# Pneumatic high vacuum angle valve, 80 mm size

**Who needs it, and why**
- Builders of chip-making equipment, to isolate a pump from a load-lock or transfer chamber at a corner of the line.
- If the air supply fails, the chamber must stay safe.

**What it must fit**
- Two ISO-K 80 ports to ISO 1609 at a right angle: flanges 110 mm outside, 12 mm thick, bore 83 mm. Each face lies 90 mm from the crossing of the axes. The valve hangs by its flanges.
- Pilot air at 0.4 to 0.7 MPa from a remote solenoid valve, through a long 3.2 mm tube.
- The customer's round 4 mm magnetic position sensors, as an option.

**What it must do**
- Work from 10⁻⁶ Pa to atmosphere with inert gas, at 5 to 60 °C.
- Leak less than 10⁻⁹ mbar·l/s, outward and across the seat.
- Stay shut with atmosphere at either port and vacuum at the other.
- Open fully on 0.4 MPa, and shut by itself when air is lost, without waiting for the long tube to empty.
- Throttle the pump as little as its length allows.
- Last 2 million cycles. No lubricant or wear dust may reach the vacuum.
- Bear 0.7 MPa pilot air with a factor of 1.5.
- Let worn vacuum seals be changed with both ports still connected, and keep any stored energy captive.

**Limits**
- 260 mm long along the axial port, 130 mm wide, 6 kg.

**Business**
- 2,000 a year. A middle-priced product: reliability first, but no luxury.
- We are an ordinary vacuum equipment maker with sheet metal work, machining, welding, clean assembly and leak testing. Suppliers offer castings, forgings, plastic and rubber mouldings, extrusions, formed metal parts, plating and catalogue parts.

The designer's answer:

# From the brief to the valve

## Forces that must agree

The seat ring seals on an 88.85 mm circle, so 0.1 MPa across it gives π/4 · 88.85² · 0.1 = 620 N. Three cases set the sizes:

- **Shut:** atmosphere in the axial port, vacuum in the chamber.
- **Open:** only 0.4 MPa of air, with vacuum in the chamber.
- **Overload:** 0.7 MPa, with the valve against its open stop.

## Design decisions

1. **A poppet sealed by a bellows.** A sliding shaft seal is cheaper, but 2 million cycles of 25 mm each way drag 100 km of stem through it, with grease and dust. A formed 316L bellows, 90 mm outside and 66 mm inside, keeps all sliding parts in air. Its mean diameter of 78 mm gives an atmospheric force of about 478 N toward the seat.

2. **A stroke of 25 mm.** The gap at the bore is then π · 83 · 25 = 6,520 mm², against 5,410 mm² for the bore itself. The bellows is 98 mm long when free, so the stroke is 25.5% of that, inside the 30% I allow a formed bellows. More stroke would need a longer bellows and valve.

3. **A spring inside the bellows.** In the shut case the atmosphere lifts the poppet with 620 − 478 = 142 N, and the stretched bellows pulls with an estimated 90 N.
   - The spring has 7 mm wire, a mean diameter of 50 mm and 8.5 active coils: 81,500 · 7⁴ / (8 · 50³ · 8.5) = 23 N/mm.
   - Pressed from 177 to 117 mm it gives 1,380 N; open, at 92 mm, about 1,960 N.
   - Above the piston, a spring of the same rate with 8.5 mm wire on 80 mm needs about 55 mm solid plus 25 mm of stroke. Only 26 mm is free there, so the valve would grow to about 290 mm.

4. **A 100 mm piston.** At 0.4 MPa it gives π/4 · (100² − 18²) · 0.4 = 3,040 N. Fully open it faces 1,960 N of spring, an estimated 280 N of bellows and 478 N of atmosphere, together 2,718 N. That leaves 322 N for friction. A 95 mm piston gives 2,730 N and would stall.

5. **A stop that spares the cover.** If the piston struck the cover, a circlip would take the overload. Instead a sleeve round the stem meets the bonnet's guide boss. The piston keeps 1 mm from the floor when shut, so the seat takes the spring, and 1 mm from the cover when open.

6. **An extruded body with welded necks.** One solid block would measure about 180 x 149 x 117 mm and weigh 8.4 kg, for some 2 kg of finished metal. A casting risks pores in the vacuum wall. So the body is a 117 mm square 6063-T6 profile with a 110 mm chamber, and both turned necks stand in sockets. The chamber narrows at both ends; this leaves at least 2.6 mm behind the side neck's weld instead of 1.5 mm.

7. **Seals that stop on metal.** The 3.53 mm seat ring sits in a dovetail 2.7 mm deep, so it is squeezed 23.5% when the faces meet. The throat of 3.2 mm holds it in. The bellows hangs from a loose holder with a 3 mm face ring in a gland 2.3 mm deep, squeezed 23%. The bonnet's seam stays 0.2 mm open, so its screws clamp the holder.

8. **One unit to lift out.** The 97 mm poppet passes the 99 mm mouth. Four M8 screws free bonnet, holder, bellows and poppet together, while the piston nut keeps the spring captive. Without the nut the spring would throw the bonnet off, so a snap ring on the stem catches it. As the bonnet rises, the ring sinks into a 21 mm recess in its floor, where it can open to only 17.4 mm and can't leave the 18 mm stem. A guide boss of 32 mm makes room for this above the rod seal. The body stays in the line.

9. **Exhaust at the cylinder.** Emptying through the long tube would slow closing. A loose rubber disc in a small block lets supply air in; when the line pressure falls, it opens a short way to the silencer.

10. **Position without a pin.** A magnet ring in the piston works sensors in two grooves of the bonnet, so nothing else has to pass the cylinder wall.

## How each piece is made at 2,000 a year

- **Body, bonnet:** extruded, sawn, turned and milled. The dies give the outline, port rib and sensor grooves, so each section must be constant. Ledge, register and seat are finished after welding.
- **Necks:** turned from thick tube, including the claw groove.
- **Poppet, holder, stem:** turned from 304, the stem from cold-drawn bar. Weld lips match the bellows' 0.4 mm wall and stay open to the laser. The stem is ground.
- **Bellows:** two 0.2 mm plies, hydroformed together.
- **Piston, sleeve:** turned from 6061-T6. **Cover:** laser cut.
- **Spring:** coiled with ground ends, shot peened and preset.
- **Exhaust block:** milled brass. **Cap, nipple:** turned from hexagon brass, which gives the spanner flats. All three are nickel plated.
- **Exhaust disc:** compression moulded NBR, parted at its lip's edge.
- **Bought:** O-rings, bonded seal, guide bush, wear ring, magnet, circlip, snap ring, screws, nut, washer, silencer, push-in fitting and labels.

## Assembly without twisting the bellows

1. Weld the necks into the body, finish its sealing faces, anodise the outside and clean.
2. Weld the stem into the poppet, then turn the poppet's face and dovetail true to it. Weld on bellows and holder; clean and leak test.
3. Drop sleeve and spring over the stem. Fit bush and rod seal in the bonnet, and magnet, seal and wear ring on the piston.
4. Set bonnet and snap ring on the stem. With an open bridge on the bonnet's floor and an M5 rod in the stem's end, wind the bonnet down against the spring, to 5 mm below its place. Press the ring into its groove and let the bonnet rise onto it.
5. Remove rod and bridge. Add piston, stem O-ring, washer and nut, and tighten to 22 N·m with a hexagon key holding the stem.
6. Fit cover, circlip and both vacuum O-rings. Slide the unit into the body and tighten the screws crosswise to 12 N·m.
7. Screw on nipple and exhaust valve, and set the block upright with the pipe thread's last turn.
8. Cycle, helium test and bag.

## Check against the brief

- **Ports:** met as drawn, with 110 x 12 mm flanges, 83 mm bores and faces at 90 mm. Weld pull is to be measured. Hanging by one flange is met: 53 N on an arm of at most 236 mm gives 12.5 N·m, or 0.8 MPa in the neck's tube.
- **Air tube:** met with a 3.2 mm push-in fitting.
- **Sensors:** the 4.4 mm grooves take them; switching is to be tested.
- **Vacuum range and leakage:** to be tested. By handbook permeability, some 10⁻⁸ mbar·l/s of air in time seeps through each FKM ring, above the limit of 10⁻⁹. The buyer must say whether the limit leaves permeation out; if not, the seals must change.
- **Temperature:** to be tested at 5 and 60 °C.
- **Shut against atmosphere either way:** to be tested. The worst case leaves 1,380 − 90 − 142 = 1,148 N, or about 1,080 N after friction. The ring needs about 1,070 N to reach metal, so a hard ring or weak spring stops just short, on about 20% squeeze. A third ply leaves only 1,080 − 45 = 1,035 N, which the new spring must make up.
- **Opens on 0.4 MPa:** 322 N remains for friction, but only 322 − 140 − 45 = 137 N with a third ply and the spring that makes up for it. A spring 5% too strong takes another 100 N and leaves less than the friction, so the piston must grow; to be confirmed with a real bellows.
- **Shuts on loss of air:** met by the spring, which in the worst case above still has about 1,080 N left at the seat after friction. Closing time on a long tube is to be tested.
- **Low throttling:** not met yet; the flow itself is to be tested. I estimate 130 l/s, which is modest, because the open poppet still stands before the side port. I accepted this for the short length, but 260 − 236 = 24 mm is still free, so the stroke must grow into it. How far has to be worked out with the piston's force and the bellows, whose squirm limit falls with the square of its length.
- **2 million cycles:** not met yet; the life itself is to be tested. The bellows is estimated at 4 million, but its squirm limit of 0.10 to 0.15 MPa may leave no margin over atmosphere. A third ply must raise that limit by half; the bellows then pulls 45 N harder when shut and pushes 140 N harder when open, so spring and piston have to be worked out again. Fatigue belongs in that sum: the spring's shear swings between about 620 and 880 MPa, and 0.7 MPa of air puts 5,320 / (π · 18 · 2.8) = 34 MPa on the stem's 4 mm weld at each opening.
- **Clean vacuum:** met for lubricant, since all grease and sliding seals lie in air. Wear dust is to be tested, because the steel poppet lands on the bare aluminium seat; if that sheds, the seat needs a harder landing face.
- **0.7 MPa with a factor of 1.5:** to be proof tested at 1.05 MPa. The bonnet's floor is 3.7 mm thick at its vent slot; as a clamped plate it sees 0.75 · 0.7 · 50² / 3.7² = 96 MPa, against a yield of about 170 MPa.
- **Service:** met. As the screws are slackened, the spring lifts the bonnet 1 mm, until its floor meets the piston. If the piston nut is removed as well, the snap ring stops the bonnet after another 0.8 mm. The spring then still pushes with 1,340 N, which puts 1,340 / 26.6 = 50 MPa on the wall of the stem's groove, against a yield of 350 MPa. The ring comes out only after the M5 rod has wound the bonnet down, and the rod then lets the spring down.
- **Size and mass:** met as drawn, with 236 mm length, 117 mm width and at most 5.4 kg; to be checked again with the longer stroke and the new piston.
- **Cost:** not costed; to be worked out for 2,000 a year before release.
- **Another weak spot:** the nut's 11 kN preload puts 177 MPa on the stem's 62 mm² relief, close to the 205 MPa yield of annealed 304, and a share of the piston's pull adds to it. Tightening also twists it: about half the torque, 11 N·m, reaches the thread and adds 57 MPa of shear, together √(177² + 3 · 57²) = 203 MPa. So the stem is turned from cold-drawn 304 with a yield of at least 350 MPa, which its weld softens only at the foot. Even the piston's whole pull at 1.05 MPa, 7,980 N, would bring the relief to √(306² + 3 · 57²) = 322 MPa. The tightening torque must be controlled, and the joint tested at 1.05 MPa.

## What is to be done next

The model below still lacks these changes:

1. Stiffen the bellows and rebalance the forces. Release waits for this.
2. Open the poppet further. Release waits unless the buyer accepts 130 l/s.

design.py (build123d, millimetres) builds the pieces and their assembly, and ends with product, the parts list, where each made piece names the folder of its shop programs. Its other words: bodies: what moves as one, the first standing still; joins: how the copies of a body hold; joints: a tree, each at 0 in the pose drawn; holds_by: the pair that keeps a setting, or hand, or load; flexible: thin and springy; stops: copies that meet at the end of a range; springs: their two ends; order: each copy with the way it comes from, and how far; show: about six seconds of the product at work; part_of: the larger machine; yearly: how many are made in a year; spec: the ratings, loads, sizes and flows of such a product; tolerances: datums, sizes and fits that matter, by piece. Part 1 of 2:

FILE: design.py
"""Pneumatic high vacuum angle valve, ISO-K 80: bellows sealed, air to open, spring to shut."""
from math import cos, radians, tan

from build123d import *


EDGE = 0.5  # usual chamfer
HEX_BEVEL = 0.045  # of the width across flats: how far the corners of a hexagon are turned back
LEAD = tan(radians(20))  # slope of the lead-ins that seals pass
PORT_A = 90  # crossing of the axes to each flange face
STROKE = 25

# Flanged neck: ISO-K 80 to ISO 1609, sealing face at z = 0
FLANGE_D, FLANGE_T, FLANGE_EDGE, BORE = 110, 12, 1, 83
CLAW_IN, CLAW_OUT, CLAW_DEEP = 95, 105, 2
RIM_GROOVE_R, RIM_GROOVE_Z = 1.5, 6
TUBE_D, NECK_L, NECK_ROOT = 88.9, 33.5, 2

# Extruded outline of body and bonnet; the side port looks along -y
WIDTH, CORNER, CORNER_R = 117, 7, 1
HALF = WIDTH / 2
CHANNEL_W, CHANNEL_DEEP, CHANNEL_FLANK = 81, 1, 1.5
PAD_W, PAD_H = 95, 0.5
RIB_W, RIB_H, RIB_FLANK = 25, 3, 1
SWITCH_PITCH, SWITCH_D, SWITCH_MOUTH, SWITCH_DEEP = 46.5, 4.4, 3.4, 5  # grooves for round 4 mm sensors

# Body: z = 0 at the end with the axial port
BODY_END, BODY_L = 32, 148  # from the axial flange face; length
PORT_Z = PORT_A - BODY_END
END_D, END_ANGLE = 140, 30  # the corners are turned off
SOCKET_D, SOCKET_DEEP = 89, NECK_L - BODY_END
SIDE_FLOOR = PORT_A - NECK_L  # axis to the floor of the side socket
SEAT_Z = 16
CHAMBER_D, CHAMBER_FOOT, CHAMBER_TOP = 110, 2, 85  # narrows at both ends, where the side neck's weld needs a thick lip
MOUTH_D, MOUTH_Z, MOUTH_EDGE, REGISTER_D, REGISTER_DEEP = 99, 135, 0.3, 111, 9
LEDGE_Z = BODY_L - REGISTER_DEEP
LEAK_D, LEAK_Z = 2.5, BODY_L - 7  # helium test hole, on the air side of the body O-ring
SCREW_D, SCREW_PITCH, SCREW_L, SCREW_HEAD, SCREW_SQUARE = 8, 1.25, 60, 13, 93  # 12 N m
SCREW_CORE, SCREW_TAPPED, SCREW_DRILLED = 6.8, 16, 20

# Bellows: at each end a short cuff turns in, sits on a spigot and is edge welded to a lip of its own thickness
BELLOWS_D, ROOT_D, FOLDS, FOLD_PITCH = 90, 66, 16, 6.5
BELLOWS_L = FOLDS * FOLD_PITCH
BELLOWS_PLY, PLIES, BELLOWS_FREE = 0.2, 2, 98
BELLOWS_WALL = PLIES * BELLOWS_PLY
CUFF_BORE, CUFF_L, CUFF_SPIGOT_L, CUFF_STAND = 87.6, 1, 0.5, 1.5  # the cuffs lie at the crests
CUFF_SPIGOT_D = CUFF_BORE - 0.1
BELLOWS_Z = LEDGE_Z - CUFF_STAND - BELLOWS_L

# Bellows holder: z = 0 on the body's ledge; its O-ring is a face seal, so that it lifts off freely
HOLDER_D, HOLDER_BORE, HOLDER_T = REGISTER_D - 0.4, 84, 4
BODY_RING, BODY_GLAND_D, BODY_GLAND_DEEP = (102, 3), 103, 2.3

# Poppet: sealing face at z = 0
POPPET_D, POPPET_T, POPPET_EDGE, POPPET_H = 97, 7, 1, BELLOWS_Z - SEAT_Z
POCKET_D, POCKET_Z, STEM_SOCKET = 60, 8, 4
SEAT_RING = (85.32, 3.53)  # bore x cord, AS568-237; about 1070 N press it to the metal stop
SEAL_CIRCLE = sum(SEAT_RING)
DOVETAIL_W, DOVETAIL_DEEP, DOVETAIL_ANGLE, DOVETAIL_LIP_R, DOVETAIL_ROOT_R = 5.95, 2.7, 60, 0.25, 0.5  # its throat of 3.2 holds the ring in
NOTCH_W, NOTCH_DEEP, NOTCH_IN = 2.381, 2.1, 41  # vents the dovetail through both lips, short of its floor

# Bonnet: z = 0 at the seam, which stays just open, so that the screws clamp the holder
BONNET_L, SEAM = 56, 0.2
BONNET_Z = BODY_L + SEAM
SPIGOT_D, SPIGOT_L = REGISTER_D - 0.1, REGISTER_DEEP - HOLDER_T + SEAM
BOSS_ROOT, BOSS_TIP, BOSS_L, BOSS_PILOT = 42, 30, 32, 7
CYLINDER_D, FLOOR_Z, CYLINDER_LEAD = 100, 0, 2  # 3040 N at 0.4 MPa, 5320 N at 0.7
BUSH_BORE, BUSH_D, BUSH_L, ROD_CLEAR = 18, 20, 20, 18.4
BUSH_TOP = BUSH_L + EDGE - BOSS_L  # the bush lies sunk, clear of the stop face
ROD_RING, ROD_GROOVE_D, ROD_GROOVE_W, ROD_GROOVE_Z = (17.8, 2.4), 22, 3.15, -10.2
TRAP_D, TRAP_Z, TRAP_DEEP, TRAP_MOUTH_D = 21, -5, 1.2, 28  # the snap ring sinks in here only when the bonnet rises, and then can't open
COVER_SEAT_D, COVER_Z, COVER_T, COVER_VENT = 104.8, 47.5, 1.9, 3
COVER_D, CLIP_Z = COVER_SEAT_D - 0.6, COVER_Z + COVER_T + 0.1
CLIP_GROOVE_D, CLIP_GROOVE_W, CLIP_T = 110.2, 3.15, 2.8  # bore circlip HO-412; it holds only the vented cover, so a short edge will do
CLIP_WIDE, CLIP_LUG, CLIP_HOLE, CLIP_GAP = 8.4, 9.6, 3.2, 20
SCREW_CLEAR, SINK_D, SINK_DEEP = 9, 14, 9
VENT_W, VENT_DEEP = 3.175, 1.5  # the bellows breathes through this slot
VENT_IN, VENT_STEP = 40, 55  # radii of its inner end and of its way down the spigot
PILOT_Z, PILOT_D, PILOT_PITCH, PILOT_CORE = 12, 9.728, 0.907, 8.6
PILOT_TAPPED, PILOT_DRILLED, FEED_D, FEED_Z = 7.6, 9, 2.5, 9.2

# Piston: z = 0 on the stem's shoulder
PISTON_Z = FLOOR_Z + 1  # over the seam when shut: clear of the floor, so that the seat takes the spring
PISTON_D, PISTON_T, RELIEF_D, RELIEF_L = CYLINDER_D - 0.4, 20.5, CYLINDER_D - 3, 9
HUB_BORE, HUB_T, HUB_EDGE, RECESS_D, DISH_D, DISH_Z = 13, 6, 0.3, 36, 82, 12
PISTON_RING, PISTON_GROOVE_D, PISTON_GROOVE_W, PISTON_GROOVE_Z = (94, 3.5), 94.1, 4.7, 10.5
WEAR_W, WEAR_T, WEAR_GAP, WEAR_GROOVE_D, WEAR_GROOVE_W, WEAR_GROOVE_Z = 2.5, 1.5, 4, 96.9, 2.65, 16.5  # keeps the piston off the bore
MAGNET_D, MAGNET_BORE, MAGNET_T, MAGNET_GAP, MAGNET_GROOVE_W, MAGNET_GROOVE_Z = 96, 86, 5, 1, 5.2, 3  # trips the sensors in the bonnet's grooves
STEM_RING, STEM_GROOVE_D, STEM_GROOVE_W, GLAND_LEAD = (12.5, 1.5), 15.3, 2.1, 0.3
WASHER_D, WASHER_BORE, WASHER_T, NUT_AF, NUT_H = 24, 13, 2.5, 18, 10.8  # M12 x 1.25 with thread lock, 22 N m for 11 kN

# Stem, stop sleeve and spring, each from z = 0 at its foot; the spring gives 1380 N shut and 1960 N open
STEM_Z, SLEEVE_Z = SEAT_Z + POCKET_Z - STEM_SOCKET, SEAT_Z + POCKET_Z
STEM_D, STEM_LEAD, JOURNAL_D = BUSH_BORE - 0.03, 2, HUB_BORE - 0.05
SHOULDER_Z = BONNET_Z + PISTON_Z - STEM_Z
SNAP_BORE, SNAP_D, SNAP_T, SNAP_GAP, SNAP_GROOVE_W, SNAP_GROOVE_Z = 17, 20.6, 1.2, 3, 1.3, SHOULDER_Z - 4.3  # catches the bonnet if the piston nut is off
STEM_THREAD, STEM_PITCH, STEM_L = 12, 1.25, SHOULDER_Z + PISTON_T
STEM_RELIEF_D, STEM_RELIEF_W = 10.2, 2  # full round
RELIEF_Z = SHOULDER_Z + HUB_T + 1.6  # the journal runs on into the washer and centres it over the gland
THREAD_Z = RELIEF_Z + STEM_RELIEF_W
KEY_AF, KEY_DEEP, KEY_PILOT_D, KEY_PILOT_DEEP = 6, 4.5, 6.2, 5.5  # a hexagon key holds the stem against the nut
DRAW_TAPPED, DRAW_DRILLED = 12, 14.5  # M5 for the draw rod that winds the spring in and lets it down
SLEEVE_D, SLEEVE_BORE, SLEEVE_L = 27, 18.5, BONNET_Z - BOSS_L - STROKE - SLEEVE_Z
FOOT_D, FOOT_T, FOOT_PILOT, BEAD_D, BEAD_H = 56, 2, 9, 28, 5  # the foot is hollow over the stem's weld
SPRING_D, SPRING_WIRE, SPRING_COILS, SPRING_FREE = 57, 7, 8.5, 177
SPRING_Z = SLEEVE_Z + FOOT_T
SPRING_L = BONNET_Z - SPIGOT_L - SPRING_Z

# Quick exhaust valve: origin where the nipple's axis (y) meets the upright one
M5, M5_PITCH, M5_CORE, M5_TAPPED, M5_DRILLED, ORIFICE = 5, 0.8, 4.2, 4.6, 5.9, 2.5  # inlet and exhaust ports
OUTLET, OUTLET_PITCH = 6, 0.5  # the port to the cylinder, whose thread carries the block
BLOCK_W, BLOCK_FRONT, BLOCK_BACK, BLOCK_TOP, BLOCK_BOTTOM, BLOCK_CROWN = 12, -5.3, 8.2, 7, -13, 0.3
BLOCK_PLAN = [(-BLOCK_W / 2, BLOCK_BACK), (-BLOCK_W / 2, BLOCK_FRONT + BLOCK_CROWN), (0, BLOCK_FRONT),
              (BLOCK_W / 2, BLOCK_FRONT + BLOCK_CROWN), (BLOCK_W / 2, BLOCK_BACK)]
MOUNT_D, MOUNT_Y, MOUNT_Z = 2.2, 6.2, (4.9, -10.5)
PANEL_W, PANEL_L, PANEL_R, PANEL_DEEP, PANEL_AT = 6, 16, 1.2, 0.3, (-0.3, -3)
ROOM_D, ROOM_Z = 7.3, -5.7  # the disc's room and the inlet seat
CAP_AF, CAP_H = 9.525, 3
CAP_THREAD, CAP_PITCH, CAP_THREAD_L, CAP_TAPPED = 8, 0.75, 4.2, 5.4
CAP_RING, CAP_RELIEF_D, CAP_GLAND_D, CAP_MOUTH_D, RELIEF_W = (6.5, 1), 6.9, 8.5, 8.9, 1.3
DISC_D, DISC_T, DISC_LIFT = 5.8, 2, 0.9
LIP_D, LIP_T, LIP_Z, LIP_ROOT = ROOM_D - 0.1, 0.4, 1.3, 0.7  # just clear of the wall, and always below the outlet
NOSE_D, NOSE_L = 4.2, BLOCK_TOP - ROOM_Z - DISC_T - DISC_LIFT  # the exhaust seat
NIPPLE_AF, NIPPLE_H = 12.7, 3
NIPPLE_IN, NIPPLE_OUT, NIPPLE_RELIEF_D, OUTLET_RELIEF_D = 7.8, 5.7, 8.4, 5.3
PIPE_TAPER, PIPE_GAUGE, PIPE_MADE_UP = 1 / 16, 4, 5.4  # R 1/8 to ISO 7-1: cut on this taper, drawn plain at its gauge diameter
BONDED_BORE, BONDED_WEB, BONDED_D, BONDED_T, BONDED_LIP = 6.7, 8.25, 11, 1, 0.15  # bonded seal M6
CENTRING_D, CENTRING_L = BONDED_BORE - 0.2, 0.7  # the nipple's step inside the bonded seal
STUD_L = 3.2  # thread of the silencer and the fitting in their ports
SILENCER_D, SILENCER_L, SILENCER_NECK = 8, 12, 2.4
SILENCER_BASE, SILENCER_SEAM_R, SILENCER_WAIST_R = 1, 0.2, 0.5  # the porous cup stands on a solid base; its stud is necked
FITTING_AF, FITTING_D, FITTING_SEAL, FITTING_HEX, FITTING_L, AIR_TUBE = 7, 6.7, 1, 5, 11.5, 3.2
COLLAR_D, COLLAR_NECK, COLLAR_BARB, COLLAR_L = 7.4, 4.6, 5.6, 4

# Blank labels on the bonnet: along the axis by across
RATING_LABEL, RATING_Z, TAG_LABEL, TAG_Z, FILM = (21, 44), 43, (17, 12.5), 27.5, 0.1

UP, DOWN = (Align.CENTER, Align.CENTER, Align.MIN), (Align.CENTER, Align.CENTER, Align.MAX)


def half_section(*corners):
    """What a turned piece is revolved from: corners are (diameter, z)."""
    with BuildSketch(Plane.XZ) as section:
        with BuildLine():
            Polyline([(d / 2, z) for d, z in corners], close=True)
        make_face()
    return section.sketch


def band(inner, outer, z, width):
    """The half section of a plain ring or groove."""
    return half_section((inner, z), (outer, z), (outer, z + width), (inner, z + width))


def rims(builder, *places):
    """The circular edges at (diameter, z)."""
    return [e for e in builder.edges().filter_by(GeomType.CIRCLE)
            if any(abs(2 * e.radius - d) + (e.arc_center - Vector(0, 0, z)).length < 1e-3 for d, z in places)]


def ridge(width, height, flank):
    """A trapezium on the profile's -y side; a negative height goes into it."""
    return [(-width / 2, -HALF), (flank - width / 2, -HALF - height), (width / 2 - flank, -HALF - height), (width / 2, -HALF)]


def outline():
    with BuildSketch() as profile:
        Rectangle(WIDTH, WIDTH)
        chamfer(profile.vertices(), CORNER)
        fillet(profile.vertices(), CORNER_R)
        with PolarLocations(0, 3, 90, 270):
            Polygon(ridge(CHANNEL_W, -CHANNEL_DEEP, CHANNEL_FLANK)[::-1], align=None, mode=Mode.SUBTRACT)
    return profile.sketch


def body_profile():
    with BuildSketch() as profile:
        add(outline())
        Polygon(ridge(PAD_W, PAD_H, PAD_H), align=None)
    return profile.sketch


def bonnet_profile():
    with BuildSketch() as profile:
        add(outline())
        Polygon(ridge(RIB_W, RIB_H, RIB_FLANK), align=None)
        with Locations((0, SWITCH_DEEP - SWITCH_D / 2 - HALF)), GridLocations(SWITCH_PITCH, 0, 2, 1):
            Circle(SWITCH_D / 2, mode=Mode.SUBTRACT)
            Rectangle(SWITCH_MOUTH, SWITCH_DEEP, align=(Align.CENTER, Align.MAX), mode=Mode.SUBTRACT)
    return profile.sketch


def hexagon(across_flats, height):
    """A hexagon from z = 0 with its corners turned off at both ends."""
    corners, drop = across_flats / cos(radians(30)), HEX_BEVEL * across_flats
    with BuildPart() as prism:
        with BuildSketch():
            RegularPolygon(across_flats / 2, 6, major_radius=False)
        extrude(amount=height)
        revolve(half_section((0, 0), (across_flats - 0.2, 0), (corners + 0.2, drop), (corners + 0.2, height - drop), (across_flats - 0.2, height), (0, height)),
                Axis.Z, mode=Mode.INTERSECT)
    return prism.part


def make_body():
    with BuildPart() as body:
        extrude(body_profile(), BODY_L)
        revolve(half_section((END_D, 0), (END_D + 20, 0), (END_D + 20, 10 * tan(radians(END_ANGLE)))), Axis.Z, mode=Mode.SUBTRACT)
        revolve(half_section((0, 0), (SOCKET_D, 0), (SOCKET_D, SOCKET_DEEP), (BORE, SOCKET_DEEP), (BORE, SEAT_Z), (CHAMBER_D, SEAT_Z),
                             (CHAMBER_D, CHAMBER_TOP), (MOUTH_D, MOUTH_Z), (MOUTH_D, LEDGE_Z), (REGISTER_D, LEDGE_Z), (REGISTER_D, BODY_L),
                             (0, BODY_L)), Axis.Z, mode=Mode.SUBTRACT)
        chamfer(rims(body, (CHAMBER_D, SEAT_Z)), CHAMBER_FOOT)
        chamfer(rims(body, (MOUTH_D, LEDGE_Z)), MOUTH_EDGE)
        chamfer(rims(body, (REGISTER_D, BODY_L)), EDGE)
        with Locations(Plane((0, -HALF - PAD_H, PORT_Z), z_dir=(0, -1, 0))):
            CounterBoreHole(BORE / 2, SOCKET_D / 2, HALF + PAD_H - SIDE_FLOOR, HALF)
        with Locations(Plane((0, HALF, LEAK_Z), z_dir=(0, 1, 0))):
            Hole(LEAK_D / 2, HALF)
        with Locations((0, 0, BODY_L)), GridLocations(SCREW_SQUARE, SCREW_SQUARE, 2, 2):
            CounterBoreHole(SCREW_CORE / 2, SCREW_D / 2, SCREW_TAPPED, SCREW_DRILLED)
    return body.part


def make_neck():
    with BuildPart() as neck:
        revolve(half_section((BORE, 0), (FLANGE_D, 0), (FLANGE_D, FLANGE_T), (TUBE_D, FLANGE_T), (TUBE_D, NECK_L), (BORE, NECK_L)), Axis.Z)
        chamfer(rims(neck, (FLANGE_D, 0)), FLANGE_EDGE)
        chamfer(rims(neck, (FLANGE_D, FLANGE_T), (TUBE_D, NECK_L)), EDGE)
        fillet(rims(neck, (TUBE_D, FLANGE_T)), NECK_ROOT)
        revolve(band(CLAW_IN, CLAW_OUT, FLANGE_T - CLAW_DEEP, CLAW_DEEP), Axis.Z, mode=Mode.SUBTRACT)
        with Locations((0, 0, RIM_GROOVE_Z)):
            Torus(FLANGE_D / 2, RIM_GROOVE_R, mode=Mode.SUBTRACT)
    return neck.part


def dovetail():
    """The half section of the seat O-ring's groove, with rounded lips and roots; it opens out under the poppet's face."""
    mouth = DOVETAIL_W - 2 * DOVETAIL_DEEP / tan(radians(DOVETAIL_ANGLE))
    flank = [(DOVETAIL_W, -1), (DOVETAIL_W, 0), (mouth, 0), (DOVETAIL_W, DOVETAIL_DEEP)]
    with BuildSketch(Plane.XZ) as section:
        Polygon([((SEAL_CIRCLE + side * w) / 2, z) for side in (1, -1) for w, z in flank[::side]], align=None)
        fillet(section.vertices().group_by(Axis.Y)[-1], DOVETAIL_ROOT_R)
        fillet(section.vertices().group_by(Axis.Y)[1].sort_by(Axis.X)[1:3], DOVETAIL_LIP_R)
    return section.sketch


def weld_lip(z, way):
    """Corners of the lip and spigot on which a cuff of the bellows sits at z; way is +1 or -1, toward the bellows."""
    back, tip = z - way * BELLOWS_WALL, z + way * CUFF_SPIGOT_L
    return [(CUFF_SPIGOT_D, z - way * CUFF_STAND), (CUFF_SPIGOT_D, back), (BELLOWS_D, back), (BELLOWS_D, z), (CUFF_SPIGOT_D, z), (CUFF_SPIGOT_D, tip)]


def make_poppet():
    top = POPPET_H + CUFF_SPIGOT_L
    with BuildPart() as poppet:
        revolve(half_section((0, 0), (POPPET_D, 0), (POPPET_D, POPPET_T), (ROOT_D, POPPET_T), (ROOT_D, POPPET_H - CUFF_STAND),
                             *weld_lip(POPPET_H, 1), (0, top)), Axis.Z)
        with Locations((0, 0, top)):
            CounterBoreHole(BUSH_BORE / 2, POCKET_D / 2, top - POCKET_Z, top - POCKET_Z + STEM_SOCKET)
        chamfer(rims(poppet, (POPPET_D, POPPET_T)), POPPET_EDGE)
        chamfer(rims(poppet, (POPPET_D, 0), (POCKET_D, top)), EDGE)
        revolve(dovetail(), Axis.Z, mode=Mode.SUBTRACT)
        with BuildSketch():
            SlotCenterPoint((0, POPPET_D / 2), (0, NOTCH_IN), NOTCH_W)
        extrude(amount=NOTCH_DEEP, mode=Mode.SUBTRACT)
    return poppet.part


def make_bellows():
    with BuildPart() as bellows:  # the room that its folds take, with the cuffs at its ends
        revolve(band(ROOT_D, BELLOWS_D, 0, BELLOWS_L), Axis.Z)
        for z in (0, BELLOWS_L - CUFF_L):
            revolve(band(0, CUFF_BORE, z, CUFF_L), Axis.Z, mode=Mode.SUBTRACT)
    return bellows.part


def make_holder():
    with BuildPart() as holder:
        revolve(half_section((HOLDER_BORE, HOLDER_T), (HOLDER_D, HOLDER_T), (HOLDER_D, BODY_GLAND_DEEP), (BODY_GLAND_D, BODY_GLAND_DEEP),
                             (BODY_GLAND_D, 0), *weld_lip(-CUFF_STAND, -1), (HOLDER_BORE, -CUFF_STAND - CUFF_SPIGOT_L)), Axis.Z)
        chamfer(rims(holder, (HOLDER_D, BODY_GLAND_DEEP), (BODY_GLAND_D, 0), (HOLDER_D, HOLDER_T)), MOUTH_EDGE)
    return holder.part


def make_bonnet():
    with BuildPart() as bonnet:
        extrude(bonnet_profile(), BONNET_L)
        revolve(half_section((0, 0), (SPIGOT_D, 0), (SPIGOT_D, -SPIGOT_L), (BOSS_ROOT, -SPIGOT_L), (BOSS_ROOT, -SPIGOT_L - BOSS_PILOT),
                             (BOSS_TIP, -BOSS_L), (0, -BOSS_L)), Axis.Z)
        revolve(half_section((0, -BOSS_L), (BUSH_D, -BOSS_L), (BUSH_D, BUSH_TOP), (ROD_CLEAR, BUSH_TOP), (ROD_CLEAR, TRAP_Z),
                             (TRAP_D, TRAP_Z), (TRAP_D, TRAP_Z + TRAP_DEEP), (TRAP_MOUTH_D, FLOOR_Z),
                             (CYLINDER_D, FLOOR_Z), (CYLINDER_D, COVER_Z - CYLINDER_LEAD), (CYLINDER_D + 2 * CYLINDER_LEAD * LEAD, COVER_Z),
                             (COVER_SEAT_D, COVER_Z), (COVER_SEAT_D, BONNET_L), (0, BONNET_L)), Axis.Z, mode=Mode.SUBTRACT)
        chamfer(rims(bonnet, (SPIGOT_D, -SPIGOT_L), (BUSH_D, -BOSS_L), (COVER_SEAT_D, BONNET_L)), EDGE)
        revolve(band(0, ROD_GROOVE_D, ROD_GROOVE_Z, ROD_GROOVE_W), Axis.Z, mode=Mode.SUBTRACT)
        revolve(band(0, CLIP_GROOVE_D, CLIP_Z, CLIP_GROOVE_W), Axis.Z, mode=Mode.SUBTRACT)
        with Locations((0, 0, BONNET_L)), GridLocations(SCREW_SQUARE, SCREW_SQUARE, 2, 2):
            CounterBoreHole(SCREW_CLEAR / 2, SINK_D / 2, SINK_DEEP)
        with Locations(Plane((0, -HALF - RIB_H, PILOT_Z), z_dir=(0, -1, 0))):
            CounterBoreHole(PILOT_CORE / 2, PILOT_D / 2, PILOT_TAPPED, PILOT_DRILLED)
        with Locations(Plane((0, -HALF, FEED_Z), z_dir=(0, -1, 0))):  # enters below the piston seal
            Hole(FEED_D / 2, HALF)
        for start, z in ((VENT_IN, -SPIGOT_L), (VENT_STEP, 0)):
            with BuildSketch(Plane.XY.offset(z + VENT_DEEP)):
                SlotCenterPoint((0, HALF), (0, start), VENT_W)
            extrude(amount=-BOSS_L, mode=Mode.SUBTRACT)
    return bonnet.part


def make_stem():
    with BuildPart() as stem:
        revolve(half_section((0, 0), (STEM_D, 0), (STEM_D, SHOULDER_Z - STEM_LEAD), (STEM_D - 2 * STEM_LEAD * LEAD, SHOULDER_Z),
                             (JOURNAL_D, SHOULDER_Z), (JOURNAL_D, RELIEF_Z - GLAND_LEAD), (JOURNAL_D - 2 * GLAND_LEAD, RELIEF_Z),
                             (STEM_THREAD, RELIEF_Z), (STEM_THREAD, STEM_L), (0, STEM_L)), Axis.Z)
        with Locations((0, 0, (RELIEF_Z + THREAD_Z) / 2)):
            Torus((STEM_RELIEF_D + STEM_RELIEF_W) / 2, STEM_RELIEF_W / 2, mode=Mode.SUBTRACT)
        revolve(band(SNAP_BORE, STEM_D, SNAP_GROOVE_Z, SNAP_GROOVE_W), Axis.Z, mode=Mode.SUBTRACT)
        chamfer(rims(stem, (STEM_D, 0)), EDGE)
        chamfer(rims(stem, (STEM_THREAD, STEM_L)), 2 * EDGE)
        with Locations((0, 0, STEM_L)):
            CounterBoreHole(M5_CORE / 2, M5 / 2, DRAW_TAPPED, DRAW_DRILLED)
            Hole(KEY_PILOT_D / 2, KEY_PILOT_DEEP)
        with BuildSketch(Plane.XY.offset(STEM_L)):
            RegularPolygon(KEY_AF / 2, 6, major_radius=False)
        extrude(amount=-KEY_DEEP, mode=Mode.SUBTRACT)
    return stem.part


def make_sleeve():
    with BuildPart() as sleeve:
        revolve(half_section((BEAD_D, 0), (FOOT_D, 0), (FOOT_D, FOOT_T), (BOSS_ROOT, FOOT_T), (BOSS_ROOT, FOOT_PILOT), (SLEEVE_D, FOOT_PILOT),
                             (SLEEVE_D, SLEEVE_L), (SLEEVE_BORE, SLEEVE_L), (SLEEVE_BORE, BEAD_H), (BEAD_D, BEAD_H)), Axis.Z)
        chamfer(rims(sleeve, (SLEEVE_D, SLEEVE_L), (BOSS_ROOT, FOOT_PILOT)), EDGE)
        fillet(rims(sleeve, (SLEEVE_D, FOOT_PILOT)), NECK_ROOT)
    return sleeve.part


def make_spring():
    with BuildPart() as spring:  # the room that its coils take
        revolve(band(SPRING_D - 2 * SPRING_WIRE, SPRING_D, 0, SPRING_L), Axis.Z)
    return spring.part


def make_piston():
    with BuildPart() as piston:
        revolve(half_section((HUB_BORE, 0), (RELIEF_D, 0), (RELIEF_D, RELIEF_L), (PISTON_D, RELIEF_L), (PISTON_D, PISTON_T),
                             (DISH_D, PISTON_T), (DISH_D, DISH_Z), (RECESS_D, DISH_Z), (RECESS_D, HUB_T), (HUB_BORE, HUB_T)), Axis.Z)
        chamfer(rims(piston, (RELIEF_D, 0), (PISTON_D, RELIEF_L), (PISTON_D, PISTON_T), (DISH_D, PISTON_T)), EDGE)
        chamfer(rims(piston, (HUB_BORE, 0)), HUB_EDGE)
        revolve(band(MAGNET_BORE, RELIEF_D, MAGNET_GROOVE_Z, MAGNET_GROOVE_W), Axis.Z, mode=Mode.SUBTRACT)
        revolve(band(PISTON_GROOVE_D, PISTON_D, PISTON_GROOVE_Z, PISTON_GROOVE_W), Axis.Z, mode=Mode.SUBTRACT)
        revolve(band(WEAR_GROOVE_D, PISTON_D, WEAR_GROOVE_Z, WEAR_GROOVE_W), Axis.Z, mode=Mode.SUBTRACT)
        revolve(band(0, STEM_GROOVE_D, HUB_T - STEM_GROOVE_W, STEM_GROOVE_W), Axis.Z, mode=Mode.SUBTRACT)
        chamfer(rims(piston, (STEM_GROOVE_D, HUB_T)), GLAND_LEAD)
    return piston.part


def make_cover():
    with BuildPart() as cover:
        Cylinder(COVER_D / 2, COVER_T, align=UP)
        Hole(COVER_VENT / 2)
    return cover.part


def m5_port():
    """An M5 port from z = 0 down, whose drill point runs into an orifice."""
    point = M5_DRILLED + (M5_CORE / 2) / tan(radians(59))
    return half_section((0, 0), (M5, 0), (M5, -M5_TAPPED), (M5_CORE, -M5_TAPPED), (M5_CORE, -M5_DRILLED), (0, -point))


def make_block():
    with BuildPart() as block:
        with BuildSketch(Plane.XY.offset(BLOCK_BOTTOM)):
            Polygon(BLOCK_PLAN, align=None)
        extrude(amount=BLOCK_TOP - BLOCK_BOTTOM)
        with Locations((0, 0, BLOCK_TOP)):
            CounterBoreHole(ROOM_D / 2, CAP_THREAD / 2, CAP_TAPPED, BLOCK_TOP - ROOM_Z)
            Hole(CAP_GLAND_D / 2, RELIEF_W)
            CounterSinkHole(ORIFICE / 2, CAP_MOUTH_D / 2, counter_sink_angle=60)
        revolve(Location((0, 0, BLOCK_BOTTOM), (180, 0, 0)) * m5_port(), Axis.Z, mode=Mode.SUBTRACT)
        with BuildSketch(Plane.XZ):
            Circle(OUTLET / 2)
        extrude(amount=-BLOCK_BACK, mode=Mode.SUBTRACT)
        with BuildSketch(Plane.YZ.offset(BLOCK_W / 2)):
            with Locations([(MOUNT_Y, z) for z in MOUNT_Z]):
                Circle(MOUNT_D / 2)
        extrude(amount=-BLOCK_W, mode=Mode.SUBTRACT)
        with BuildSketch(Plane.YZ.offset(BLOCK_W / 2)):
            with Locations(PANEL_AT):
                RectangleRounded(PANEL_W, PANEL_L, PANEL_R)
        extrude(amount=-PANEL_DEEP, mode=Mode.SUBTRACT)
    return block.part


def make_cap():
    with BuildPart() as cap:
        add(hexagon(CAP_AF, CAP_H))
        revolve(half_section((0, 0), (CAP_RELIEF_D, 0), (CAP_RELIEF_D, -RELIEF_W), (CAP_THREAD, -RELIEF_W), (CAP_THREAD, -CAP_THREAD_L),
                             (NOSE_D + 2, -CAP_THREAD_L), (NOSE_D, -CAP_THREAD_L - 1), (NOSE_D, -NOSE_L), (0, -NOSE_L)), Axis.Z)
        chamfer(rims(cap, (CAP_THREAD, -CAP_THREAD_L), (NOSE_D, -NOSE_L)), EDGE)
        revolve(Pos(Z=CAP_H) * m5_port(), Axis.Z, mode=Mode.SUBTRACT)
        Hole(ORIFICE / 2)
    return cap.part


def make_disc():
    with BuildPart() as disc:  # supply air folds the lip in; air flowing back spreads it onto the wall and throws the disc down
        revolve(half_section((0, 0), (DISC_D, 0), (LIP_D, LIP_Z), (LIP_D - 2 * LIP_T, LIP_Z),
                             (DISC_D - LIP_T, LIP_ROOT), (DISC_D - 2 * LIP_T, DISC_T), (0, DISC_T)), Axis.Z)
    return disc.part


def make_nipple():
    step, tip = NIPPLE_H + CENTRING_L, NIPPLE_H + NIPPLE_OUT
    with BuildPart() as nipple:  # R 1/8 to M6 x 0.5, both set in thread sealant; the hexagon stands off the rib, so the taper's last turn sets the block upright
        add(hexagon(NIPPLE_AF, NIPPLE_H))
        revolve(half_section((0, -NIPPLE_IN), (PILOT_D, -NIPPLE_IN), (PILOT_D, -RELIEF_W), (NIPPLE_RELIEF_D, -RELIEF_W), (NIPPLE_RELIEF_D, 0),
                             (CENTRING_D, NIPPLE_H), (CENTRING_D, step), (OUTLET_RELIEF_D, step), (OUTLET_RELIEF_D, step + RELIEF_W),
                             (OUTLET, step + RELIEF_W), (OUTLET, tip), (0, tip)), Axis.Z)
        chamfer(rims(nipple, (PILOT_D, -NIPPLE_IN), (OUTLET, tip)), EDGE)
        Hole(ORIFICE / 2)
    return nipple.part


def make_silencer():
    with BuildPart() as silencer:  # the air leaves through its porous wall, which is drawn solid
        revolve(half_section((0, -STUD_L), (M5, -STUD_L), (M5, SILENCER_NECK), (SILENCER_D, SILENCER_NECK),
                             (SILENCER_D, SILENCER_NECK + SILENCER_L), (0, SILENCER_NECK + SILENCER_L)), Axis.Z)
        chamfer(rims(silencer, (M5, -STUD_L), (SILENCER_D, SILENCER_NECK + SILENCER_L)), EDGE)
        with Locations((0, 0, SILENCER_NECK + SILENCER_BASE)):
            Torus(SILENCER_D / 2, SILENCER_SEAM_R, mode=Mode.SUBTRACT)
        with Locations((0, 0, SILENCER_NECK / 2)):
            Torus(M5 / 2, SILENCER_WAIST_R, mode=Mode.SUBTRACT)
        Hole(ORIFICE / 2, SILENCER_L)
    return silencer.part


def make_fitting():
    with BuildPart() as fitting:  # with its gasket as one solid, and without grip ring and tube seal
        with Locations((0, 0, FITTING_SEAL)):
            add(hexagon(FITTING_AF, FITTING_HEX))
        Cylinder(FITTING_D / 2, FITTING_L, align=UP)
        Cylinder(M5 / 2, STUD_L, align=DOWN)
        chamfer(rims(fitting, (M5, -STUD_L)), EDGE)
        with Locations((0, 0, FITTING_L)):
            CounterBoreHole(AIR_TUBE / 2, COLLAR_NECK / 2, COLLAR_L, FITTING_L - FITTING_SEAL)
        revolve(band(0, COLLAR_BARB, FITTING_L - COLLAR_L, 1), Axis.Z, mode=Mode.SUBTRACT)
        Hole(ORIFICE / 2)
    return fitting.part


def make_collar():
    with BuildPart() as collar:
        revolve(half_section((AIR_TUBE, -COLLAR_L), (COLLAR_NECK, -COLLAR_L), (COLLAR_NECK, 0), (FITTING_D, 0), (FITTING_D, 1), (COLLAR_NECK, 1),
                             (COLLAR_NECK, COLLAR_L - 1.6), (COLLAR_D, COLLAR_L - 1.6), (COLLAR_D, COLLAR_L), (AIR_TUBE, COLLAR_L)), Axis.Z)
        revolve(band(AIR_TUBE, COLLAR_BARB, -COLLAR_L, 1), Axis.Z)
        fillet(rims(collar, (COLLAR_D, COLLAR_L)), EDGE)
    return collar.part


def make_bush():
    with BuildPart() as bush:
        revolve(band(BUSH_BORE, BUSH_D, 0, BUSH_L), Axis.Z)
        chamfer(bush.edges().filter_by(GeomType.CIRCLE), 0.2)
    return bush.part


def split_ring(bore, d, width, gap):
    with BuildPart() as ring:
        revolve(band(bore, d, 0, width), Axis.Z)
        with Locations((0, d / 2)):
            Box(gap, d, width, align=UP, mode=Mode.SUBTRACT)
    return ring.part


def make_wear_ring():
    return split_ring(WEAR_GROOVE_D, WEAR_GROOVE_D + 2 * WEAR_T, WEAR_W, WEAR_GAP)


def make_magnet():
    return split_ring(MAGNET_BORE, MAGNET_D, MAGNET_T, MAGNET_GAP)


def make_snap_ring():
    return split_ring(SNAP_BORE, SNAP_D, SNAP_T, SNAP_GAP)


def make_bonded_ring():
    with BuildPart() as ring:
        revolve(band(BONDED_WEB, BONDED_D, 0, BONDED_T), Axis.Z)
    return ring.part


def make_bonded_lip():
    crest = (BONDED_BORE + BONDED_WEB) / 2
    with BuildPart() as lip:
        revolve(half_section((BONDED_BORE, -BONDED_LIP), (crest, -BONDED_LIP), (BONDED_WEB, 0), (BONDED_WEB, BONDED_T),
                             (crest, BONDED_T + BONDED_LIP), (BONDED_BORE, BONDED_T + BONDED_LIP)), Axis.Z)
    return lip.part


def make_circlip():
    outer = CLIP_GROOVE_D / 2
    with BuildPart() as circlip:
        with BuildSketch():
            Circle(outer)
            with Locations((0, -0.2 * CLIP_WIDE)):
                Circle(outer - 0.8 * CLIP_WIDE, mode=Mode.SUBTRACT)
            with Locations((0, -outer)):
                Rectangle(CLIP_GAP + 4 * CLIP_HOLE, 2 * CLIP_LUG + 2)
                Rectangle(CLIP_GAP, outer, mode=Mode.SUBTRACT)
            Circle(outer, mode=Mode.INTERSECT)
            with Locations((0, CLIP_LUG - CLIP_HOLE + 1 - outer)), GridLocations(CLIP_GAP + 2 * CLIP_HOLE, 0, 2, 1):
                Circle(CLIP_HOLE / 2, mode=Mode.SUBTRACT)
        extrude(amount=CLIP_T)
    return circlip.part


def make_screw():
    with BuildPart() as screw:
        Cylinder(SCREW_HEAD / 2, SCREW_D, align=UP)
        Cylinder(SCREW_D / 2, SCREW_L, align=DOWN)
        chamfer(rims(screw, (SCREW_HEAD, SCREW_D), (SCREW_D, -SCREW_L)), EDGE)
        with BuildSketch(Plane.XY.offset(SCREW_D)):
            RegularPolygon(3, 6, major_radius=False)
        extrude(amount=-4.4, mode=Mode.SUBTRACT)
    return screw.part


def make_washer():
    with BuildPart() as washer:
        revolve(band(WASHER_BORE, WASHER_D, 0, WASHER_T), Axis.Z)
    return washer.part


def make_nut():
    with BuildPart() as nut:
        add(hexagon(NUT_AF, NUT_H))
        Hole(STEM_THREAD / 2)
    return nut.part


def make_o_ring(bore, cord):
    with BuildPart() as ring:
        Torus((bore + cord) / 2, cord / 2)
    return ring.part


def make_label(along, across):
    with BuildPart() as label:
        with BuildSketch(Plane.XZ):
            RectangleRounded(across, along, CORNER_R)
        extrude(amount=FILM)
    return label.part


BODY = Location((PORT_Z, 0, HALF), (0, -90, 0))
BONNET = BODY * Pos(Z=BONNET_Z)
PISTON = BONNET * Pos(Z=PISTON_Z)
PILOT_X, RIB_Y = PORT_Z - BONNET_Z - PILOT_Z, -HALF - RIB_H
NIPPLE_Y = RIB_Y + PIPE_MADE_UP - NIPPLE_IN
NIPPLE = Location((PILOT_X, NIPPLE_Y, HALF), (90, 0, 0))
BLOCK = Pos(PILOT_X, NIPPLE_Y - NIPPLE_H - BONDED_T - BLOCK_BACK, HALF)
INLET = BLOCK * Location((0, 0, BLOCK_BOTTOM), (180, 0, 0))


def at(place, z=0):
    return list((place * Pos(Z=z)).position)


def thread(male, d, pitch, start, end):
    return {"male": male, "d": d, "pitch": pitch, "from": list(start), "to": list(end)}


def o_ring(size, rubber):
    return {"bought": "ORING {}x{}".format(*size), "material": f"rubber {rubber}", "finish": "black rubber"}


def put(*copies, way, travel):
    return {"put": list(copies), "from": way, "travel": travel}

LEFT, RIGHT, FRONT, BACK, ABOVE, BELOW = [-1, 0, 0], [1, 0, 0], [0, -1, 0], [0, 1, 0], [0, 0, 1], [0, 0, -1]
UNDER_PISTON = at(BONNET * Pos(Y=-(RELIEF_D + CYLINDER_D) / 4), FEED_Z)
SCREWS = [f"Bonnet screw-{n}" for n in (1, 2, 3, 4)]
STUD = [thread(True, M5, M5_PITCH, (0, 0, 0), (0, 0, -STUD_L))]
FITTING = "push-in pneumatic fitting M5, 3.2 mm tube, straight, 10 bar"
BONDED = "bonded seal M6, 6.7 x 11 x 1, nitrile, 400 bar"

product = {
    "name": "Pneumatic high vacuum angle valve ISO-K 80",
    "yearly": 2000,
    "part_of": "vacuum line of a wafer process tool",
    "pieces": {
        "Body": {"folder": "body", "material": "aluminium 6063-T6", "finish": "satin anodised aluminium"},  # bare inside
        "Flanged neck": {"folder": "neck", "material": "aluminium 6063-T6", "finish": "aluminium"},  # face and bore; anodised outside
        "Bonnet": {"folder": "bonnet", "material": "aluminium 6063-T6", "finish": "satin anodised aluminium",
                   "threads": [thread(False, PILOT_D, PILOT_PITCH, (0, RIB_Y, PILOT_Z), (0, RIB_Y + PILOT_TAPPED, PILOT_Z))]},
        "Poppet": {"folder": "poppet", "material": "stainless steel 304", "finish": "stainless"},
        "Bellows": {"folder": "bellows", "material": "stainless steel 316L", "finish": "polished stainless"},
        "Bellows holder": {"folder": "holder", "material": "stainless steel 304", "finish": "stainless"},
        "Stem": {"folder": "stem", "material": "stainless steel 304 cold drawn", "finish": "stainless",  # yield at least 350 MPa
                 "threads": [thread(True, STEM_THREAD, STEM_PITCH, (0, 0, STEM_L), (0, 0, THREAD_Z))]},
        "Stop sleeve": {"folder": "sleeve", "material": "aluminium 6061-T6", "finish": "aluminium"},
        "Closing spring": {"folder": "spring", "material": "spring steel", "finish": "blackened steel"},  # phosphated
        "Piston": {"folder": "piston", "material": "aluminium 6061-T6", "finish": "satin anodised aluminium"},
        "Cover": {"folder": "cover", "material": "aluminium 5052-H32", "finish": "satin anodised aluminium"},
        "Exhaust block": {"folder": "block", "material": "brass C360", "finish": "nickel",
                          "threads": [thread(False, CAP_THREAD, CAP_PITCH, (0, 0, BLOCK_TOP), (0, 0, BLOCK_TOP - CAP_TAPPED)),
                                      thread(False, OUTLET, OUTLET_PITCH, (0, BLOCK_BACK, 0), (0, ROOM_D / 2, 0))]},
        "Seat cap": {"folder": "cap", "material": "brass C360", "finish": "nickel",
                     "threads": [thread(True, CAP_THREAD, CAP_PITCH, (0, 0, -RELIEF_W), (0, 0, -CAP_THREAD_L))]},
        "Exhaust disc": {"folder": "disc", "material": "rubber NBR", "finish": "black rubber"},
        "Nipple": {"folder": "nipple", "material": "brass C360", "finish": "nickel",
                   "threads": [thread(True, PILOT_D, PILOT_PITCH, (0, 0, -RELIEF_W), (0, 0, -NIPPLE_IN)),
                               thread(True, OUTLET, OUTLET_PITCH, (0, 0, NIPPLE_H + CENTRING_L + RELIEF_W), (0, 0, NIPPLE_H + NIPPLE_OUT))]},
        "Seat O-ring": o_ring(SEAT_RING, "FKM"),
        "Body O-ring": o_ring(BODY_RING, "FKM"),
        "Piston seal": o_ring(PISTON_RING, "NBR"),
        "Rod seal": o_ring(ROD_RING, "NBR"),
        "Stem O-ring": o_ring(STEM_RING, "NBR"),
        "Cap O-ring": o_ring(CAP_RING, "NBR"),
        "Bonded seal ring": {"bought": BONDED, "material": "zinc steel", "finish": "zinc steel", "grams": 0.32},
        "Bonded seal lip": {"bought": BONDED, "material": "rubber NBR", "finish": "black rubber", "grams": 0.02},
        "Wear ring": {"bought": "split PTFE piston guide ring 100 x 2.5 x 1.5", "material": "PTFE", "finish": "dark grey plastic", "grams": 2.5, "flexible": True},
        "Piston magnet": {"bought": "split rubber magnet ring 96 x 86 x 5 for 100 mm cylinders, magnetised along, 0.55 T",
                          "material": "rubber NBR filled with neodymium powder", "finish": "black rubber", "grams": 37},
        "Guide bush": {"bought": "wrapped composite bush 18 x 20 x 20", "material": "mild steel strip with sintered bronze and PTFE lining",
                       "finish": "tin-plated steel", "grams": 9},
        "Circlip": {"bought": "bore circlip ASME B18.27 HO-412, 104.8 x 2.8, groove 110.2 x 3.15", "material": "spring steel", "finish": "blackened spring steel",
                    "grams": 45, "flexible": True},
        "Snap ring": {"bought": "flat snap ring without lugs for 18 mm shafts, 1.8 x 1.2, groove 17 x 1.3", "material": "spring steel",
                      "finish": "blackened spring steel", "grams": 0.95, "flexible": True},
        "Bonnet screw": {"bought": f"ISO4762 M{SCREW_D}x{SCREW_L}", "finish": "stainless"},
        "Piston washer": {"bought": "ISO7089 M12"},
        "Piston nut": {"bought": "ISO4032 M12x1.25"},
        "Silencer": {"bought": "sintered metal pneumatic silencer M5, with thread lock", "material": "sintered stainless steel", "finish": "matt stainless",
                     "grams": 3.3, "threads": STUD},
        "Push-in fitting": {"bought": FITTING, "material": "brass", "finish": "nickel", "grams": 2.8, "threads": STUD},
        "Release collar": {"bought": FITTING, "material": "pom", "finish": "#ff7a1a plastic", "grams": 0.2},
        "Rating label": {"bought": "self-adhesive polyester label 44 x 21", "material": "PET", "finish": "#d4d6dc plastic", "grams": 0.1},
        "Tag label": {"bought": "self-adhesive polyester label 17 x 12.5", "material": "PET", "finish": "white plastic", "grams": 0.03},
    },
    "bodies": {
        "housing": ["Body-1"],
        "poppet": ["Poppet-1", "Seat O-ring-1", "Stem-1", "Stop sleeve-1", "Piston-1", "Piston seal-1", "Wear ring-1", "Stem O-ring-1",
                   "Piston magnet-1", "Piston washer-1", "Piston nut-1", "Snap ring-1"],
        "disc": ["Exhaust disc-1"],
    },
    "joins": [
        ["Flanged neck-1", "Body-1", "weld"], ["Flanged neck-2", "Body-1", "weld"],  # TIG, from inside
        ["Stem-1", "Poppet-1", "weld"],  # TIG fillet of 4, on the air side; the poppet is then turned square to the stem
        ["Bellows-1", "Bellows holder-1", "weld"],  # laser, from the vacuum side; the like weld to the moving poppet stands under springs
        ["Guide bush-1", "Bonnet-1", "press"],  # sold oversize and drawn as fitted
        ["Seat O-ring-1", "Poppet-1", "snap"],  # through the dovetail's narrow mouth
        ["Rating label-1", "Bonnet-1", "glue"], ["Tag label-1", "Bonnet-1", "glue"],
    ],
    "joints": [
        {"name": "lift", "type": "slide", "on": "housing", "moves": "poppet", "at": at(BONNET), "axis": LEFT, "range": [0, STROKE], "holds_by": "load"},
        {"name": "shuttle", "type": "slide", "on": "housing", "moves": "disc", "at": at(BLOCK, ROOM_Z), "axis": ABOVE, "range": [0, DISC_LIFT], "holds_by": "load"},
    ],
    "stops": [
        {"joint": "lift", "at": 0, "between": ["Poppet-1", "Body-1"]},
        {"joint": "lift", "at": STROKE, "between": ["Stop sleeve-1", "Bonnet-1"]},
        {"joint": "shuttle", "at": 0, "between": ["Exhaust disc-1", "Exhaust block-1"]},
        {"joint": "shuttle", "at": DISC_LIFT, "between": ["Exhaust disc-1", "Seat cap-1"]},
    ],
    "springs": [
        {"copy": "Closing spring-1", "from": ["poppet", at(BODY, SPRING_Z)], "to": ["housing", at(BODY, SPRING_Z + SPRING_L)]},
        {"copy": "Bellows-1", "from": ["poppet", at(BODY, BELLOWS_Z)], "to": ["housing", at(BODY, BELLOWS_Z + BELLOWS_L)]},  # pulls 90 N shut, pushes 280 N open
    ],
    "order": [
        {"put": ["Body-1"]},
        put("Flanged neck-1", way=RIGHT, travel=20),
        put("Flanged neck-2", way=FRONT, travel=20),
        {"group": "insert", "steps": [
            {"put": ["Poppet-1"]},
            put("Stem-1", way=LEFT, travel=30),
            put("Bellows-1", way=LEFT, travel=150),
            put("Bellows holder-1", way=LEFT, travel=60),
            put("Stop sleeve-1", way=LEFT, travel=160),
            put("Closing spring-1", way=LEFT, travel=160),
            {"group": "cylinder", "steps": [{"put": ["Bonnet-1"]}, put("Rod seal-1", way=LEFT, travel=70), put("Guide bush-1", way=RIGHT, travel=25)]},
            put("@cylinder", way=LEFT, travel=60),
            put("Snap ring-1", way=LEFT, travel=60),
            {"group": "piston", "steps": [{"put": ["Piston-1"]}, put("Piston magnet-1", way=RIGHT, travel=15), put("Piston seal-1", way=LEFT, travel=20),
                                          put("Wear ring-1", way=LEFT, travel=10)]},
            put("@piston", way=LEFT, travel=60),
            put("Stem O-ring-1", way=LEFT, travel=60),
            put("Piston washer-1", way=LEFT, travel=60),
            put("Piston nut-1", way=LEFT, travel=60),
            put("Cover-1", way=LEFT, travel=20),
            put("Circlip-1", way=LEFT, travel=20),
            put("Body O-ring-1", way=RIGHT, travel=130),
            put("Seat O-ring-1", way=RIGHT, travel=15),
        ]},
        put("@insert", way=LEFT, travel=150),
        put(*SCREWS, way=LEFT, travel=80),
        put("Rating label-1", way=BACK, travel=10),
        put("Tag label-1", way=FRONT, travel=10),
        put("Nipple-1", way=FRONT, travel=20),
        put("Bonded seal ring-1", "Bonded seal lip-1", way=FRONT, travel=10),
        {"group": "exhaust valve", "steps": [
            {"put": ["Exhaust block-1"]},
            put("Exhaust disc-1", way=ABOVE, travel=20),
            {"group": "cap", "steps": [{"put": ["Seat cap-1"]}, put("Cap O-ring-1", way=BELOW, travel=15)]},
            put("@cap", way=ABOVE, travel=15),
            put("Silencer-1", way=ABOVE, travel=10),
            put("Push-in fitting-1", "Release collar-1", way=BELOW, travel=10),
        ]},
        put("@exhaust valve", way=FRONT, travel=15),
    ],
    "tolerances": {
        "Body": {"general": "ISO 2768-mK", "datums": [[BODY_GLAND_D / 2, 0, LEDGE_Z], [REGISTER_D / 2, 0, BODY_L - 3]],
                 "features": [{"at": [REGISTER_D / 2, 0, BODY_L - 3], "size": "H8"}, {"at": [BODY_GLAND_D / 2, 0, LEDGE_Z], "place": 0.03, "ra": 0.8},
                              {"at": [REGISTER_D / 2 + 1.5, 0, BODY_L], "place": 0.05}, {"at": [SEAL_CIRCLE / 2, 0, SEAT_Z], "place": 0.1, "ra": 0.8},
                              {"at": [SOCKET_D / 2, 0, SOCKET_DEEP / 2], "size": "H10"}, {"at": [SOCKET_D / 2, -SIDE_FLOOR - 1, PORT_Z], "size": "H10"}]},
        "Flanged neck": {"general": "ISO 2768-mK", "datums": [[CLAW_IN / 2, 0, 0], [BORE / 2, 0, 3]],
                         "features": [{"at": [CLAW_IN / 2, 0, 0], "place": 0.1, "ra": 0.8}, {"at": [BORE / 2, 0, 3], "size": "H11"},
                                      {"at": [TUBE_D / 2, 0, NECK_L - 3], "size": "h9"}]},
        "Bonnet": {"general": "ISO 2768-mK", "datums": [[CYLINDER_D / 2, 0, -SPIGOT_L], [SPIGOT_D / 2, 0, -3]],
                   "features": [{"at": [SPIGOT_D / 2, 0, -3], "size": "h8"}, {"at": [SPIGOT_D / 2 + 1, 0, 0], "place": 0.05},
                                {"at": [BUSH_D / 2, 0, BUSH_TOP - 5], "size": "H7", "position": 0.05},
                                {"at": [CYLINDER_D / 2, 0, COVER_Z / 2], "size": "H9", "position": 0.05, "ra": 0.8},
                                {"at": [ROD_GROOVE_D / 2, 0, ROD_GROOVE_Z + 1], "size": "H9", "ra": 0.8}]},
        "Bellows holder": {"general": "ISO 2768-mK", "datums": [[BODY_GLAND_D / 2 - 2, 0, 0], [HOLDER_D / 2, 0, HOLDER_T - 1]],
                           "features": [{"at": [HOLDER_D / 2, 0, HOLDER_T - 1], "size": "h10"}, {"at": [BODY_GLAND_D / 2, 0, HOLDER_T], "place": 0.05},
                                        {"at": [BODY_GLAND_D / 2 + 2, 0, BODY_GLAND_DEEP], "place": 0.03, "ra": 0.8},
                                        {"at": [CUFF_SPIGOT_D / 2, 0, -CUFF_STAND - CUFF_SPIGOT_L / 2], "size": "h9"}]},
        "Poppet": {"general": "ISO 2768-mK", "datums": [[BORE / 4, 0, 0], [BUSH_BORE / 2, 0, POCKET_Z - 2]],  # face and groove run true to the stem within 0.05
                   "features": [{"at": [SEAL_CIRCLE / 2, 0, DOVETAIL_DEEP], "place": 0.03, "ra": 0.8}, {"at": [BUSH_BORE / 2, 0, POCKET_Z - 2], "size": "H8"},
                                {"at": [CUFF_SPIGOT_D / 2, 0, POPPET_H + CUFF_SPIGOT_L / 2], "size": "h9"}]},
        "Stem": {"general": "ISO 2768-mK", "datums": [[0, 0, 0], [STEM_D / 2, 0, SHOULDER_Z / 2]],  # f7 in the bush
                 "features": [{"at": [STEM_D / 2, 0, SHOULDER_Z / 2], "size": [0, 0.014], "ra": 0.4}, {"at": [JOURNAL_D / 2 + 1, 0, SHOULDER_Z], "place": 0.1},
                              {"at": [JOURNAL_D / 2, 0, SHOULDER_Z + 2], "size": "h8", "position": 0.05, "ra": 0.8}]},
        "Piston": {"general": "ISO 2768-mK", "datums": [[RECESS_D / 2, 0, 0], [HUB_BORE / 2, 0, 2]],
                   "features": [{"at": [HUB_BORE / 2, 0, 2], "size": "H7"}, {"at": [STEM_GROOVE_D / 2, 0, HUB_T - 1], "size": "H9", "ra": 0.8},
                                {"at": [PISTON_GROOVE_D / 2, 0, PISTON_GROOVE_Z + 2], "size": "h9", "position": 0.05, "ra": 0.8},
                                {"at": [WEAR_GROOVE_D / 2, 0, WEAR_GROOVE_Z + 1], "size": "h8", "position": 0.05},
                                {"at": [PISTON_D / 2, 0, WEAR_GROOVE_Z - 0.5], "size": "h9"}]},
    },
    "show": [
        {"move": {"shuttle": DISC_LIFT}, "seconds": 0.3},
        {"move": {"lift": STROKE}, "seconds": 1.5},
        {"move": {"shuttle": 0}, "seconds": 0.6},
        {"move": {"lift": 0}, "seconds": 0.8},
        {"move": {"shuttle": DISC_LIFT}, "seconds": 0.3},
        {"move": {"lift": STROKE}, "seconds": 1.2},
        {"move": {"shuttle": 0}, "seconds": 0.6},
        {"move": {"lift": 0}, "seconds": 0.8},
    ],
    "spec": {
        "size": [BODY_END + BONNET_Z + BONNET_L, PORT_A + HALF, WIDTH], "grams": 5400,  # at most
        "mates": [["Flanged neck-1", "ISO-K80 flange", [PORT_A, 0, HALF], RIGHT], ["Flanged neck-2", "ISO-K80 flange", [0, -PORT_A, HALF], FRONT],
                  ["Push-in fitting-1", "air hose 3.2"], ["Bonnet-1", "round sensor groove 4"]],
        "vacuum": ["Body-1"], "mbar": 1e-8, "range_c": [5, 60], "celsius": [5, 60], "bar": 7, "meets": ["N2", "Ar"],  # 7 bar in the cylinder only
        "wetted": ["Body-1", "Flanged neck-1", "Flanged neck-2", "Poppet-1", "Bellows-1", "Bellows holder-1", "Seat O-ring-1", "Body O-ring-1"],
        "work": [{"drive": "lift", "by": "fluid", "out": "lift", "travel": STROKE, "newtons": 640, "rated": 3040}],  # atmosphere on the poppet; pilot air at 0.4 MPa
        "loads": [{"in": "Bonnet-1", "bar": 7}, {"joint": "lift", "newtons": 5320}],
        "flows": [
            {"of": "nitrogen", "bar": 1, "in": [0, 2 - PORT_A, HALF], "out": [PORT_A - 2, 0, HALF], "open": {"lift": STROKE}, "shut": {"lift": 0}},
            {"of": "air", "bar": 7, "in": at(INLET, FITTING_L), "out": UNDER_PISTON, "open": {"shuttle": DISC_LIFT}, "shut": {"shuttle": 0}},
            {"of": "air", "bar": 7, "in": UNDER_PISTON, "out": at(BLOCK, BLOCK_TOP + CAP_H + SILENCER_NECK), "open": {"shuttle": 0}, "shut": {"shuttle": DISC_LIFT}},
        ],
    },
}
